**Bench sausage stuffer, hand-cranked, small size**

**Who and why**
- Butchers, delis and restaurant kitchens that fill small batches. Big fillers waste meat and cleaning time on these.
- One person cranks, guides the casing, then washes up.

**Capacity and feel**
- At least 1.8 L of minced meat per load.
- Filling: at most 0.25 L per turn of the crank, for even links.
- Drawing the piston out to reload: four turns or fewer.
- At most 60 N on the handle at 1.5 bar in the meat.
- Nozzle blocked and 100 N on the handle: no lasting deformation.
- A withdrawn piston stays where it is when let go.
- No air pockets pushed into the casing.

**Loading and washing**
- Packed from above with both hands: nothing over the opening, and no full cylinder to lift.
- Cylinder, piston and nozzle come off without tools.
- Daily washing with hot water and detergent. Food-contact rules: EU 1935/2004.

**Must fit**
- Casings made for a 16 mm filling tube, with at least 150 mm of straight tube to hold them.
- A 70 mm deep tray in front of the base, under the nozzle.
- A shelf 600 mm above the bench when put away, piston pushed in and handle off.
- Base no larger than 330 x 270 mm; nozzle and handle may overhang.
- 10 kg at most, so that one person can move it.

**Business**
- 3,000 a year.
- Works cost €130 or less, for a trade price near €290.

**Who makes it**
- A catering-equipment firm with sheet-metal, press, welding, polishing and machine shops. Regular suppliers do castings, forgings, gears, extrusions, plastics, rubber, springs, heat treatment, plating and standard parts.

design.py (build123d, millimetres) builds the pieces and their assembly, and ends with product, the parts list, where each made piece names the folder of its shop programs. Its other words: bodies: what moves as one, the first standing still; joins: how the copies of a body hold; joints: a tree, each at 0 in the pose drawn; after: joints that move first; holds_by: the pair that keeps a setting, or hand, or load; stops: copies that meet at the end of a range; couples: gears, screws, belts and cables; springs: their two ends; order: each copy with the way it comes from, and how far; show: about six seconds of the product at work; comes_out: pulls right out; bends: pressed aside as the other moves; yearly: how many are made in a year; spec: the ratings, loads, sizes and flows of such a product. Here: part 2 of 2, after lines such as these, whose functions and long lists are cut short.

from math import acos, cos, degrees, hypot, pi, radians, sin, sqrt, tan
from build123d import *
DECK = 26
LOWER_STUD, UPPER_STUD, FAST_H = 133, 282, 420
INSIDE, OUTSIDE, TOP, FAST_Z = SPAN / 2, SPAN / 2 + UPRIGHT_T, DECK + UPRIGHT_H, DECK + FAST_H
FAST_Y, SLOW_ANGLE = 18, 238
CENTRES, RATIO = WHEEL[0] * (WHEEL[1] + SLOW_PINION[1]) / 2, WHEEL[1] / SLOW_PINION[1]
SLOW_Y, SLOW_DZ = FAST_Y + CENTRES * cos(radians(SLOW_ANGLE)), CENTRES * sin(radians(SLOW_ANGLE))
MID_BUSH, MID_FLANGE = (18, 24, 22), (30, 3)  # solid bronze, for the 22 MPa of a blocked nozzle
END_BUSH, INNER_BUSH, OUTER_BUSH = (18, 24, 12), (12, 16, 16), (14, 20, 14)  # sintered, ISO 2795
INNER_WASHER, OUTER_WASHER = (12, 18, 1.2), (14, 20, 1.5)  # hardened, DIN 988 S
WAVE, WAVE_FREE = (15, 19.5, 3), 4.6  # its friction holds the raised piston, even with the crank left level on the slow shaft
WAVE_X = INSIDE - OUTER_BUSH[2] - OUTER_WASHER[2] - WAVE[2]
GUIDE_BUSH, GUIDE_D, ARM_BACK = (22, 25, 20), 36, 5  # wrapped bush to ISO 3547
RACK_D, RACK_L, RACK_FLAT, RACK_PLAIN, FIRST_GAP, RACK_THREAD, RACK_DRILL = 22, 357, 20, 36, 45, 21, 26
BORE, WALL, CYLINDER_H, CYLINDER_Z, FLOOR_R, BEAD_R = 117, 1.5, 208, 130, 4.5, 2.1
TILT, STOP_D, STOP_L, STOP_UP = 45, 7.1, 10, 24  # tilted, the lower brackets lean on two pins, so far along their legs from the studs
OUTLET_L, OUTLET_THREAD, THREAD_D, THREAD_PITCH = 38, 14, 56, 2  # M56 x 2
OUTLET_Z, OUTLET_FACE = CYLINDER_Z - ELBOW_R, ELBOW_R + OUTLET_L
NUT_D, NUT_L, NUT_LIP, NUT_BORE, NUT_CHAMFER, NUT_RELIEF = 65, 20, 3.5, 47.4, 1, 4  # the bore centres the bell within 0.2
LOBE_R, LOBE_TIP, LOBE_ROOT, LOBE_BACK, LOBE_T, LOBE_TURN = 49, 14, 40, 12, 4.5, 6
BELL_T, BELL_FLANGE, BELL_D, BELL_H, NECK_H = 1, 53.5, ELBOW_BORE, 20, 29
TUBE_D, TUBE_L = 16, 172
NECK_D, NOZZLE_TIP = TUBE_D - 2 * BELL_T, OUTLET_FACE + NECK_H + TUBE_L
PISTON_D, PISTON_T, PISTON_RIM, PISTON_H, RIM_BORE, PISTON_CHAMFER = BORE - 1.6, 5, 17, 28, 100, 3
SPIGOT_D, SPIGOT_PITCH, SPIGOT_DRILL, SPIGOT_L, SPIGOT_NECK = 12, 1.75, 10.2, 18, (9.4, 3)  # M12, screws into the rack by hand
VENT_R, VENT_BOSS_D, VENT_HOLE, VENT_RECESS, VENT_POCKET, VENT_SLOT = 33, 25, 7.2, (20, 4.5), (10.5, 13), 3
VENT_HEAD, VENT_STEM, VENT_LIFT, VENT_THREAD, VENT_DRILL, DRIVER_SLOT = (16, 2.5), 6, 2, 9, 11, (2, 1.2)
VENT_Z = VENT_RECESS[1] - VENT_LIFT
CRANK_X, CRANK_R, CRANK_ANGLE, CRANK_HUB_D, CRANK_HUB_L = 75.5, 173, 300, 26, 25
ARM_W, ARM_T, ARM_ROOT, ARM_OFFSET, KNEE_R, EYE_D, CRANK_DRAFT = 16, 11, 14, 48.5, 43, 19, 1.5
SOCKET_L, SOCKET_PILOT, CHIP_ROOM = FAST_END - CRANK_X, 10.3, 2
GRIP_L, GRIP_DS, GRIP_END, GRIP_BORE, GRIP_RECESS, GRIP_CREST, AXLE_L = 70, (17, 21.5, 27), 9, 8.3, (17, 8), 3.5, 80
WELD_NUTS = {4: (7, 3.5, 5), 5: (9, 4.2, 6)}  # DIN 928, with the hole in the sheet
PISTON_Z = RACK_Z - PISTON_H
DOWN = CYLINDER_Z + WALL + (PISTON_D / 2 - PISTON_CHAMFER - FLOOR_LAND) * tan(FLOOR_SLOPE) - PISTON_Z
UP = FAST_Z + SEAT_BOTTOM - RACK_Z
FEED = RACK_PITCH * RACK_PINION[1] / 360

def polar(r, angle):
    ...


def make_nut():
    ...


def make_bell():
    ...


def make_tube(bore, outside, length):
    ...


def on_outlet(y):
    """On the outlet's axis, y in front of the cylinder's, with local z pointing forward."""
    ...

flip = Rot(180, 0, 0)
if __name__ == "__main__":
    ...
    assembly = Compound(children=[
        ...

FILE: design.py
        on_outlet(OUTLET_FACE + BELL_T + NUT_LIP) * Rot(0, 0, 90 - LOBE_TURN) * flip * make_nut(),  # Nozzle nut-1
        on_outlet(OUTLET_FACE) * make_bell(),  # Nozzle bell-1
        on_outlet(NOZZLE_TIP - TUBE_L) * make_tube(NECK_D, TUBE_D, TUBE_L),  # Nozzle tube-1
    ])

def copies(name, count, first=1):
    return [f"{name}-{k}" for k in range(first, first + count)]


def made(folder, material="stainless steel 304", finish="polished stainless steel", **more):
    return {"folder": folder, "material": material, "finish": finish, **more}


def bought(name, material="stainless steel 304", finish="stainless steel", **more):
    return {"bought": name, "material": material, "finish": finish, **more}


def bush(sizes):
    return bought("sintered bronze bush ISO 2795 {} x {} x {}".format(*sizes), "sintered bronze", "bronze")


def thrust_washer(sizes):
    return bought("hardened support washer DIN 988 S {} x {} x {}".format(*sizes), "spring steel", "blackened steel")


def thread(male, d, pitch, z0, z1, x=0):
    return {"male": male, "d": d, "pitch": pitch, "from": [x, 0, z0], "to": [x, 0, z1]}


def put(names, way, travel=30):
    return {"put": [names] if isinstance(names, str) else names, "from": way, "travel": travel}


RIGHT, LEFT, REAR, FRONT, ABOVE, BELOW = [1, 0, 0], [-1, 0, 0], [0, 1, 0], [0, -1, 0], [0, 0, 1], [0, 0, -1]
BRACKETS = ["Lower bracket-1", "Lower bracket-2", "Right upper bracket-1", "Left upper bracket-1"]
COVER_NUTS = {name: copies("Weld nut M5", 4, 4 * k + 1) + copies("Weld nut M4", 2, 2 * k + 1) for k, name in enumerate(["Gear cover-1", "Rear cover-1"])}
GRIP_AT = [0, FAST_Y + polar(CRANK_R, CRANK_ANGLE)[0], FAST_Z + polar(CRANK_R, CRANK_ANGLE)[1]]
RAISED = UP / FEED
SLOW_AT, BRAKE = [SLOW_Y, FAST_Z + SLOW_DZ], ["Wave washer-1", "Outer thrust washer-1"]

product = {
    "name": "Vertical sausage stuffer",
    "yearly": 3000,
    "pieces": {
        "Base": made("base"),
        "Foot": made("foot", "rubber EPDM", "black rubber"),
        "Right upright": made("right_upright", finish="brushed stainless steel"),
        "Left upright": made("left_upright", finish="brushed stainless steel"),
        "Gear cover": made("gear_cover", finish="brushed stainless steel"),
        "Rear cover": made("rear_cover", finish="brushed stainless steel"),
        "Lower cover": made("lower_cover", finish="stainless steel"),
        "Gear seat": made("gear_seat", "aluminium A356", "aluminium"),
        "Fast shaft": made("fast_shaft", "case-hardening steel 16MnCr5", "nickel"),
        "Slow shaft": made("slow_shaft", "case-hardening steel 16MnCr5", "nickel"),
        "Large gear": made("large_gear", "case-hardening steel 16MnCr5", "zinc steel"),
        "Rack": made("rack", "stainless steel 17-4 PH", threads=[thread(False, SPIGOT_D, SPIGOT_PITCH, 0, RACK_THREAD)]),  # bar sold aged to H900, yield 1170 MPa
        "Crank": made("crank", "aluminium A380", "aluminium", threads=[thread(False, 8, 1.25, ARM_OFFSET - ARM_T, ARM_OFFSET, CRANK_R)]),
        "Grip": made("grip", "bakelite", "black plastic"),
        "Piston": made("piston", threads=[thread(True, SPIGOT_D, SPIGOT_PITCH, PISTON_H + SPIGOT_NECK[1], PISTON_H + SPIGOT_L)]),
        "Gasket": made("gasket", "silicone", "white rubber"),
        "Vent pin": made("vent_pin", finish="stainless steel"),
        "Vent spring": made("vent_spring", finish="stainless steel"),
        "Cylinder": made("cylinder"),
        "Lower bracket": made("lower_bracket"),
        "Right upper bracket": made("right_upper_bracket"),
        "Left upper bracket": made("left_upper_bracket"),
        "Catch spring": made("catch_spring", "stainless spring steel 301", "stainless steel", flexible=True),
        "Outlet": made("outlet", threads=[thread(True, THREAD_D, THREAD_PITCH, OUTLET_L - OUTLET_THREAD, OUTLET_L)]),
        "Nozzle nut": made("nozzle_nut", threads=[thread(False, THREAD_D, THREAD_PITCH, NUT_LIP + NUT_RELIEF, NUT_L)]),
        "Nozzle bell": made("nozzle_bell"),
        "Nozzle tube": made("nozzle_tube"),
        "Elbow": bought("weld elbow 90 deg, short radius, ASME B16.9, 48.3 x 1.65", finish="polished stainless steel"),
        "Foot stud": bought("weld stud ISO 13918 PT M5 x 16", threads=[thread(True, 5, 0.8, -1, -16)]),
        "Foot washer": bought("ISO7089 M5"),
        "Foot nut": bought("ISO7040 M5"),
        "Base bolt": bought("ISO4017 M8x16"),
        "Base nut": bought("ISO4032 M8"),
        "Seat bolt": bought("ISO4017 M8x16"),
        "Lock washer M8": bought("spring lock washer DIN 127 M8"),
        "Lock washer M10": bought("spring lock washer DIN 127 M10"),
        "Cylinder stud": bought("ISO4762 M10x14"),
        "Domed nut": bought("DIN1587 M10"),
        "Stop pin": bought(f"weld pin ISO 13918 UT {STOP_D} x {STOP_L}"),
        "Weld nut M5": bought("square weld nut DIN 928 M5", threads=[thread(False, 5, 0.8, 0, WELD_NUTS[5][1])]),
        "Weld nut M4": bought("square weld nut DIN 928 M4", threads=[thread(False, 4, 0.7, 0, WELD_NUTS[4][1])]),
        "Cover screw": bought("ISO7045 M5x8"),
        "Lower cover screw": bought("ISO7045 M4x6"),
        "Guide bush": bought("wrapped bronze bush ISO 3547 {} x {} x {}".format(*GUIDE_BUSH), "phosphor bronze", "bronze"),
        "Middle bush": bought("flanged solid bronze bush {} x {} x {}, flange {} x {}".format(*MID_BUSH, *MID_FLANGE), "phosphor bronze", "bronze"),
        "End bush": bush(END_BUSH),
        "Inner bush": bush(INNER_BUSH),
        "Outer bush": bush(OUTER_BUSH),
        "Inner thrust washer": thrust_washer(INNER_WASHER),
        "Outer thrust washer": thrust_washer(OUTER_WASHER),
        "Wave washer": bought(f"wave washer, four turns of 0.5 mm strip, for shaft 14 and bore 20, free length {WAVE_FREE}, 210 N at {WAVE[2]} mm", "stainless spring steel 301"),
        "Spring pin": bought("spring pin ISO 8752 5 x 28", "spring steel", "blackened steel"),
        "Axle nut": bought("ISO4032 M8"),
        "Grip axle": bought("pan head screw M8 x 80, plain shank", threads=[thread(True, 8, 1.25, 22 - AXLE_L, -AXLE_L)]),
        "Vent washer": bought("ISO7089 M4"),
        "Lock washer M4": bought("spring lock washer DIN 127 M4"),
        "Vent screw": bought("ISO7045 M4x8"),
    },
    "bodies": {
        "frame": ["Base-1"],
        "fast shaft": ["Fast shaft-1", "Large gear-1", "Spring pin-1"],
        "slow shaft": ["Slow shaft-1", "Inner thrust washer-1", "Outer thrust washer-1"],
        "crank": ["Crank-1", "Axle nut-1", "Grip axle-1"],
        "grip": ["Grip-1"],
        "piston": ["Rack-1", "Piston-1", "Gasket-1", "Vent spring-1"],  # the piston unscrews from the rack for washing
        "vent": ["Vent pin-1", "Vent washer-1", "Lock washer M4-1", "Vent screw-1"],
        "cylinder": ["Cylinder-1", *BRACKETS, *copies("Catch spring", 2), "Elbow-1", "Outlet-1", "Nozzle bell-1", "Nozzle tube-1"],  # the nozzle comes off with the nut
        "nut": ["Nozzle nut-1"],
    },
    "joins": [
        *[[stud, "Base-1", "weld"] for stud in copies("Foot stud", 4)],  # stud welds
        ["Stop pin-1", "Right upright-1", "weld"], ["Stop pin-2", "Left upright-1", "weld"],  # stud welds, which leave no mark outside
        ["Catch spring-1", "Right upper bracket-1", "weld"], ["Catch spring-2", "Left upper bracket-1", "weld"],  # spot welds
        *[[nut, cover, "weld"] for cover, nuts in COVER_NUTS.items() for nut in nuts],  # projection welds
        *[[piece, "Cylinder-1", "weld"] for piece in BRACKETS + ["Elbow-1"]],  # TIG
        ["Outlet-1", "Elbow-1", "weld"], ["Nozzle tube-1", "Nozzle bell-1", "weld"],  # TIG butt welds, purged and flush inside
        *[[piece, "Gear seat-1", "press"] for piece in copies("Guide bush", 2) + ["Middle bush-1", "End bush-1", "Inner bush-1", "Outer bush-1"]],
        ["Spring pin-1", "Large gear-1", "press"], ["Spring pin-1", "Fast shaft-1", "press"],
    ],

    "joints": [
        {"name": "fast", "type": "hinge", "on": "frame", "moves": "fast shaft", "at": [0, FAST_Y, FAST_Z], "axis": LEFT, "range": [DOWN / FEED, RAISED], "holds_by": BRAKE},
        {"name": "slow", "type": "hinge", "on": "frame", "moves": "slow shaft", "at": [WAVE_X, *SLOW_AT], "axis": LEFT, "holds_by": BRAKE},
        {"name": "piston", "type": "slide", "on": "frame", "moves": "piston", "at": [0, 0, FAST_Z], "axis": ABOVE, "range": [DOWN, UP]},
        # The crank sits on the fast shaft to withdraw the piston and is moved to the slow one to fill
        {"name": "crank", "type": "slide", "on": "fast shaft", "moves": "crank", "at": [CRANK_X, FAST_Y, FAST_Z], "axis": RIGHT, "range": [0, SOCKET_L + 5], "comes_out": True},
        {"name": "grip", "type": "hinge", "on": "crank", "moves": "grip", "at": GRIP_AT, "axis": RIGHT},
        {"name": "vent", "type": "slide", "on": "piston", "moves": "vent", "at": [VENT_R, 0, PISTON_Z], "axis": ABOVE, "range": [0, VENT_LIFT]},
        # Tilted onto its stop pins, the cylinder also lifts off its studs along its axis
        {"name": "tilt", "type": "hinge", "on": "frame", "moves": "cylinder", "at": [0, 0, DECK + LOWER_STUD], "axis": LEFT, "range": [0, TILT],
         "after": {"fast": RAISED}, "holds_by": ["Catch spring-1", "Cylinder stud-2"]},
        {"name": "nut", "type": "screw", "on": "cylinder", "moves": "nut", "at": [0, -OUTLET_FACE, OUTLET_Z], "axis": FRONT, "pitch": THREAD_PITCH,
         "range": [0, 360 * OUTLET_THREAD / THREAD_PITCH], "comes_out": True},
    ],

    "couples": [
        {"follows": "slow", "drive": "fast", "ratio": -RATIO, "between": ["Slow shaft-1", "Large gear-1"]},
        {"follows": "piston", "drive": "fast", "ratio": FEED, "between": ["Rack-1", "Fast shaft-1"]},
    ],
    "stops": [
        {"joint": "piston", "at": DOWN, "between": ["Piston-1", "Cylinder-1"]},
        {"joint": "piston", "at": UP, "between": ["Piston-1", "Gear seat-1"]},
        {"joint": "vent", "at": 0, "between": ["Vent washer-1", "Piston-1"]},
        {"joint": "vent", "at": VENT_LIFT, "between": ["Vent pin-1", "Piston-1"]},
        {"joint": "tilt", "at": TILT, "between": ["Lower bracket-1", "Stop pin-1"]},
        {"joint": "tilt", "at": 0, "between": ["Right upper bracket-1", "Cylinder stud-2"]},
    ],
    "bends": [["Catch spring-1", "Cylinder stud-2"], ["Catch spring-2", "Cylinder stud-4"]],
    "springs": [{"copy": "Vent spring-1", "from": ["vent", [VENT_R, 0, PISTON_Z + VENT_Z]], "to": ["piston", [VENT_R, 0, PISTON_Z + VENT_POCKET[1]]]},
                {"copy": "Wave washer-1", "from": ["slow shaft", [WAVE_X, *SLOW_AT]], "to": ["frame", [WAVE_X + WAVE[2], *SLOW_AT]]}],
    "order": [
        {"group": "right catch", "steps": [{"put": ["Right upper bracket-1"]}, put("Catch spring-1", LEFT)]},
        {"group": "left catch", "steps": [{"put": ["Left upper bracket-1"]}, put("Catch spring-2", RIGHT)]},
        {"group": "cylinder", "steps": [
            {"put": ["Cylinder-1"]}, put("Lower bracket-1", RIGHT), put("Lower bracket-2", LEFT), put("@right catch", RIGHT), put("@left catch", LEFT),
            put("Elbow-1", BELOW), put("Outlet-1", FRONT)]},
        {"group": "nozzle", "steps": [{"put": ["Nozzle bell-1"]}, put("Nozzle tube-1", FRONT)]},
        {"group": "piston", "steps": [
            {"put": ["Piston-1"]}, put("Vent spring-1", BELOW), put("Vent pin-1", BELOW),
            put("Vent washer-1", ABOVE), put("Lock washer M4-1", ABOVE), put("Vent screw-1", ABOVE), put("Gasket-1", BELOW)]},
        *[{"group": group, "steps": [{"put": [cover]}, put(COVER_NUTS[cover], way)]} for group, cover, way in (("front", "Gear cover-1", REAR), ("back", "Rear cover-1", FRONT))],
        {"group": "slow shaft", "steps": [
            {"put": ["Slow shaft-1"]}, put("Inner thrust washer-1", LEFT), put("Outer thrust washer-1", RIGHT, 55), put("Wave washer-1", RIGHT, 55), put("Outer thrust washer-2", RIGHT, 55)]},
        # The outer bush is pressed flush with the seat's face, and the spring pin against an anvil in the seat's window.
        # A fitter winds the rack in from below once the gears are in
        {"group": "head", "steps": [
            {"put": ["Gear seat-1"]}, put("Guide bush-1", BELOW), put("Guide bush-2", ABOVE), put("Middle bush-1", LEFT, 90), put("End bush-1", RIGHT),
            put("Inner bush-1", RIGHT, 60), put("@slow shaft", RIGHT, 60), put("Outer bush-1", RIGHT, 50),
            put("Large gear-1", [0, *polar(-1, SLOW_ANGLE)], 80), put("Rack-1", BELOW, 180), put("Fast shaft-1", LEFT, 170),
            put("Spring pin-1", REAR, 60), put("@front", ABOVE, 170), put("@back", REAR), put("Lower cover-1", BELOW, 220),
            put(copies("Lower cover screw", 4), BELOW), put("@piston", BELOW)]},
        {"group": "left side", "steps": [
            {"put": ["Left upright-1"]}, put("Stop pin-2", RIGHT), put(copies("Cylinder stud", 2, 3), RIGHT), put(copies("Lock washer M10", 2, 3), LEFT), put(copies("Domed nut", 2, 3), LEFT)]},
        {"group": "right side", "steps": [
            {"put": ["Right upright-1"]}, put("Stop pin-1", LEFT), put(copies("Cylinder stud", 2), LEFT), put(copies("Lock washer M10", 2), RIGHT), put(copies("Domed nut", 2), RIGHT)]},
        {"group": "crank", "steps": [
            {"put": ["Grip axle-1"]}, put("Grip-1", LEFT, 90), put("Axle nut-1", LEFT), put("Crank-1", LEFT)]},
        {"put": ["Base-1"]}, put(copies("Foot stud", 4), BELOW), put(copies("Foot", 4), BELOW), put(copies("Foot washer", 4), BELOW), put(copies("Foot nut", 4), BELOW),
        put("@left side", ABOVE), put(copies("Base bolt", 2, 3), ABOVE), put(copies("Lock washer M8", 2, 3), BELOW), put(copies("Base nut", 2, 3), BELOW),
        # The seat bolts are tightened with the piston down, so that the bore centres the head. A fitter hangs the cylinder tilted, with the piston raised
        put("@cylinder", RIGHT), put("@head", ABOVE, 380), put(copies("Lock washer M8", 2, 7), LEFT), put(copies("Seat bolt", 2, 3), LEFT),
        put("@right side", RIGHT), put(copies("Base bolt", 2), ABOVE), put(copies("Lock washer M8", 2), BELOW), put(copies("Base nut", 2), BELOW),
        put(copies("Lock washer M8", 2, 5), RIGHT), put(copies("Seat bolt", 2), RIGHT), put(copies("Cover screw", 4), RIGHT), put(copies("Cover screw", 4, 5), LEFT),
        put("@nozzle", FRONT), put("Nozzle nut-1", FRONT, 230), put("@crank", RIGHT),
    ],
    "show": [
        {"move": {"fast": RAISED}, "seconds": 2, "steady": True},
        {"move": {"tilt": TILT}, "seconds": 0.8},
        {"move": {"tilt": 0}, "seconds": 0.8},
        {"move": {"vent": VENT_LIFT}, "seconds": 0.1},  # the meat shuts it
        {"move": {"fast": DOWN / FEED}, "seconds": 2.6, "steady": True},
    ],
    "spec": {
        "size": [None, None, 545],
        # The withdrawing stroke; on the slow shaft, 50 N on the crank fills at 1.5 bar, 21 mm a turn
        "work": [{"drive": "fast", "by": "arm", "out": "piston", "travel": 220, "newtons": 400}],
        "loads": [{"joint": "slow", "newton_metres": 17}, {"in": "Cylinder-1", "bar": 4}],  # 100 N on the crank, nozzle blocked; two screw clamps hold the base to the bench
        # Meat flows once it has lifted the vent shut
        "flows": [{"of": "minced meat", "bar": 4, "in": [0, 0, CYLINDER_Z + 6], "out": [0, 10 - NOZZLE_TIP, OUTLET_Z], "open": {"vent": VENT_LIFT}, "bore": 12}],
    },
}
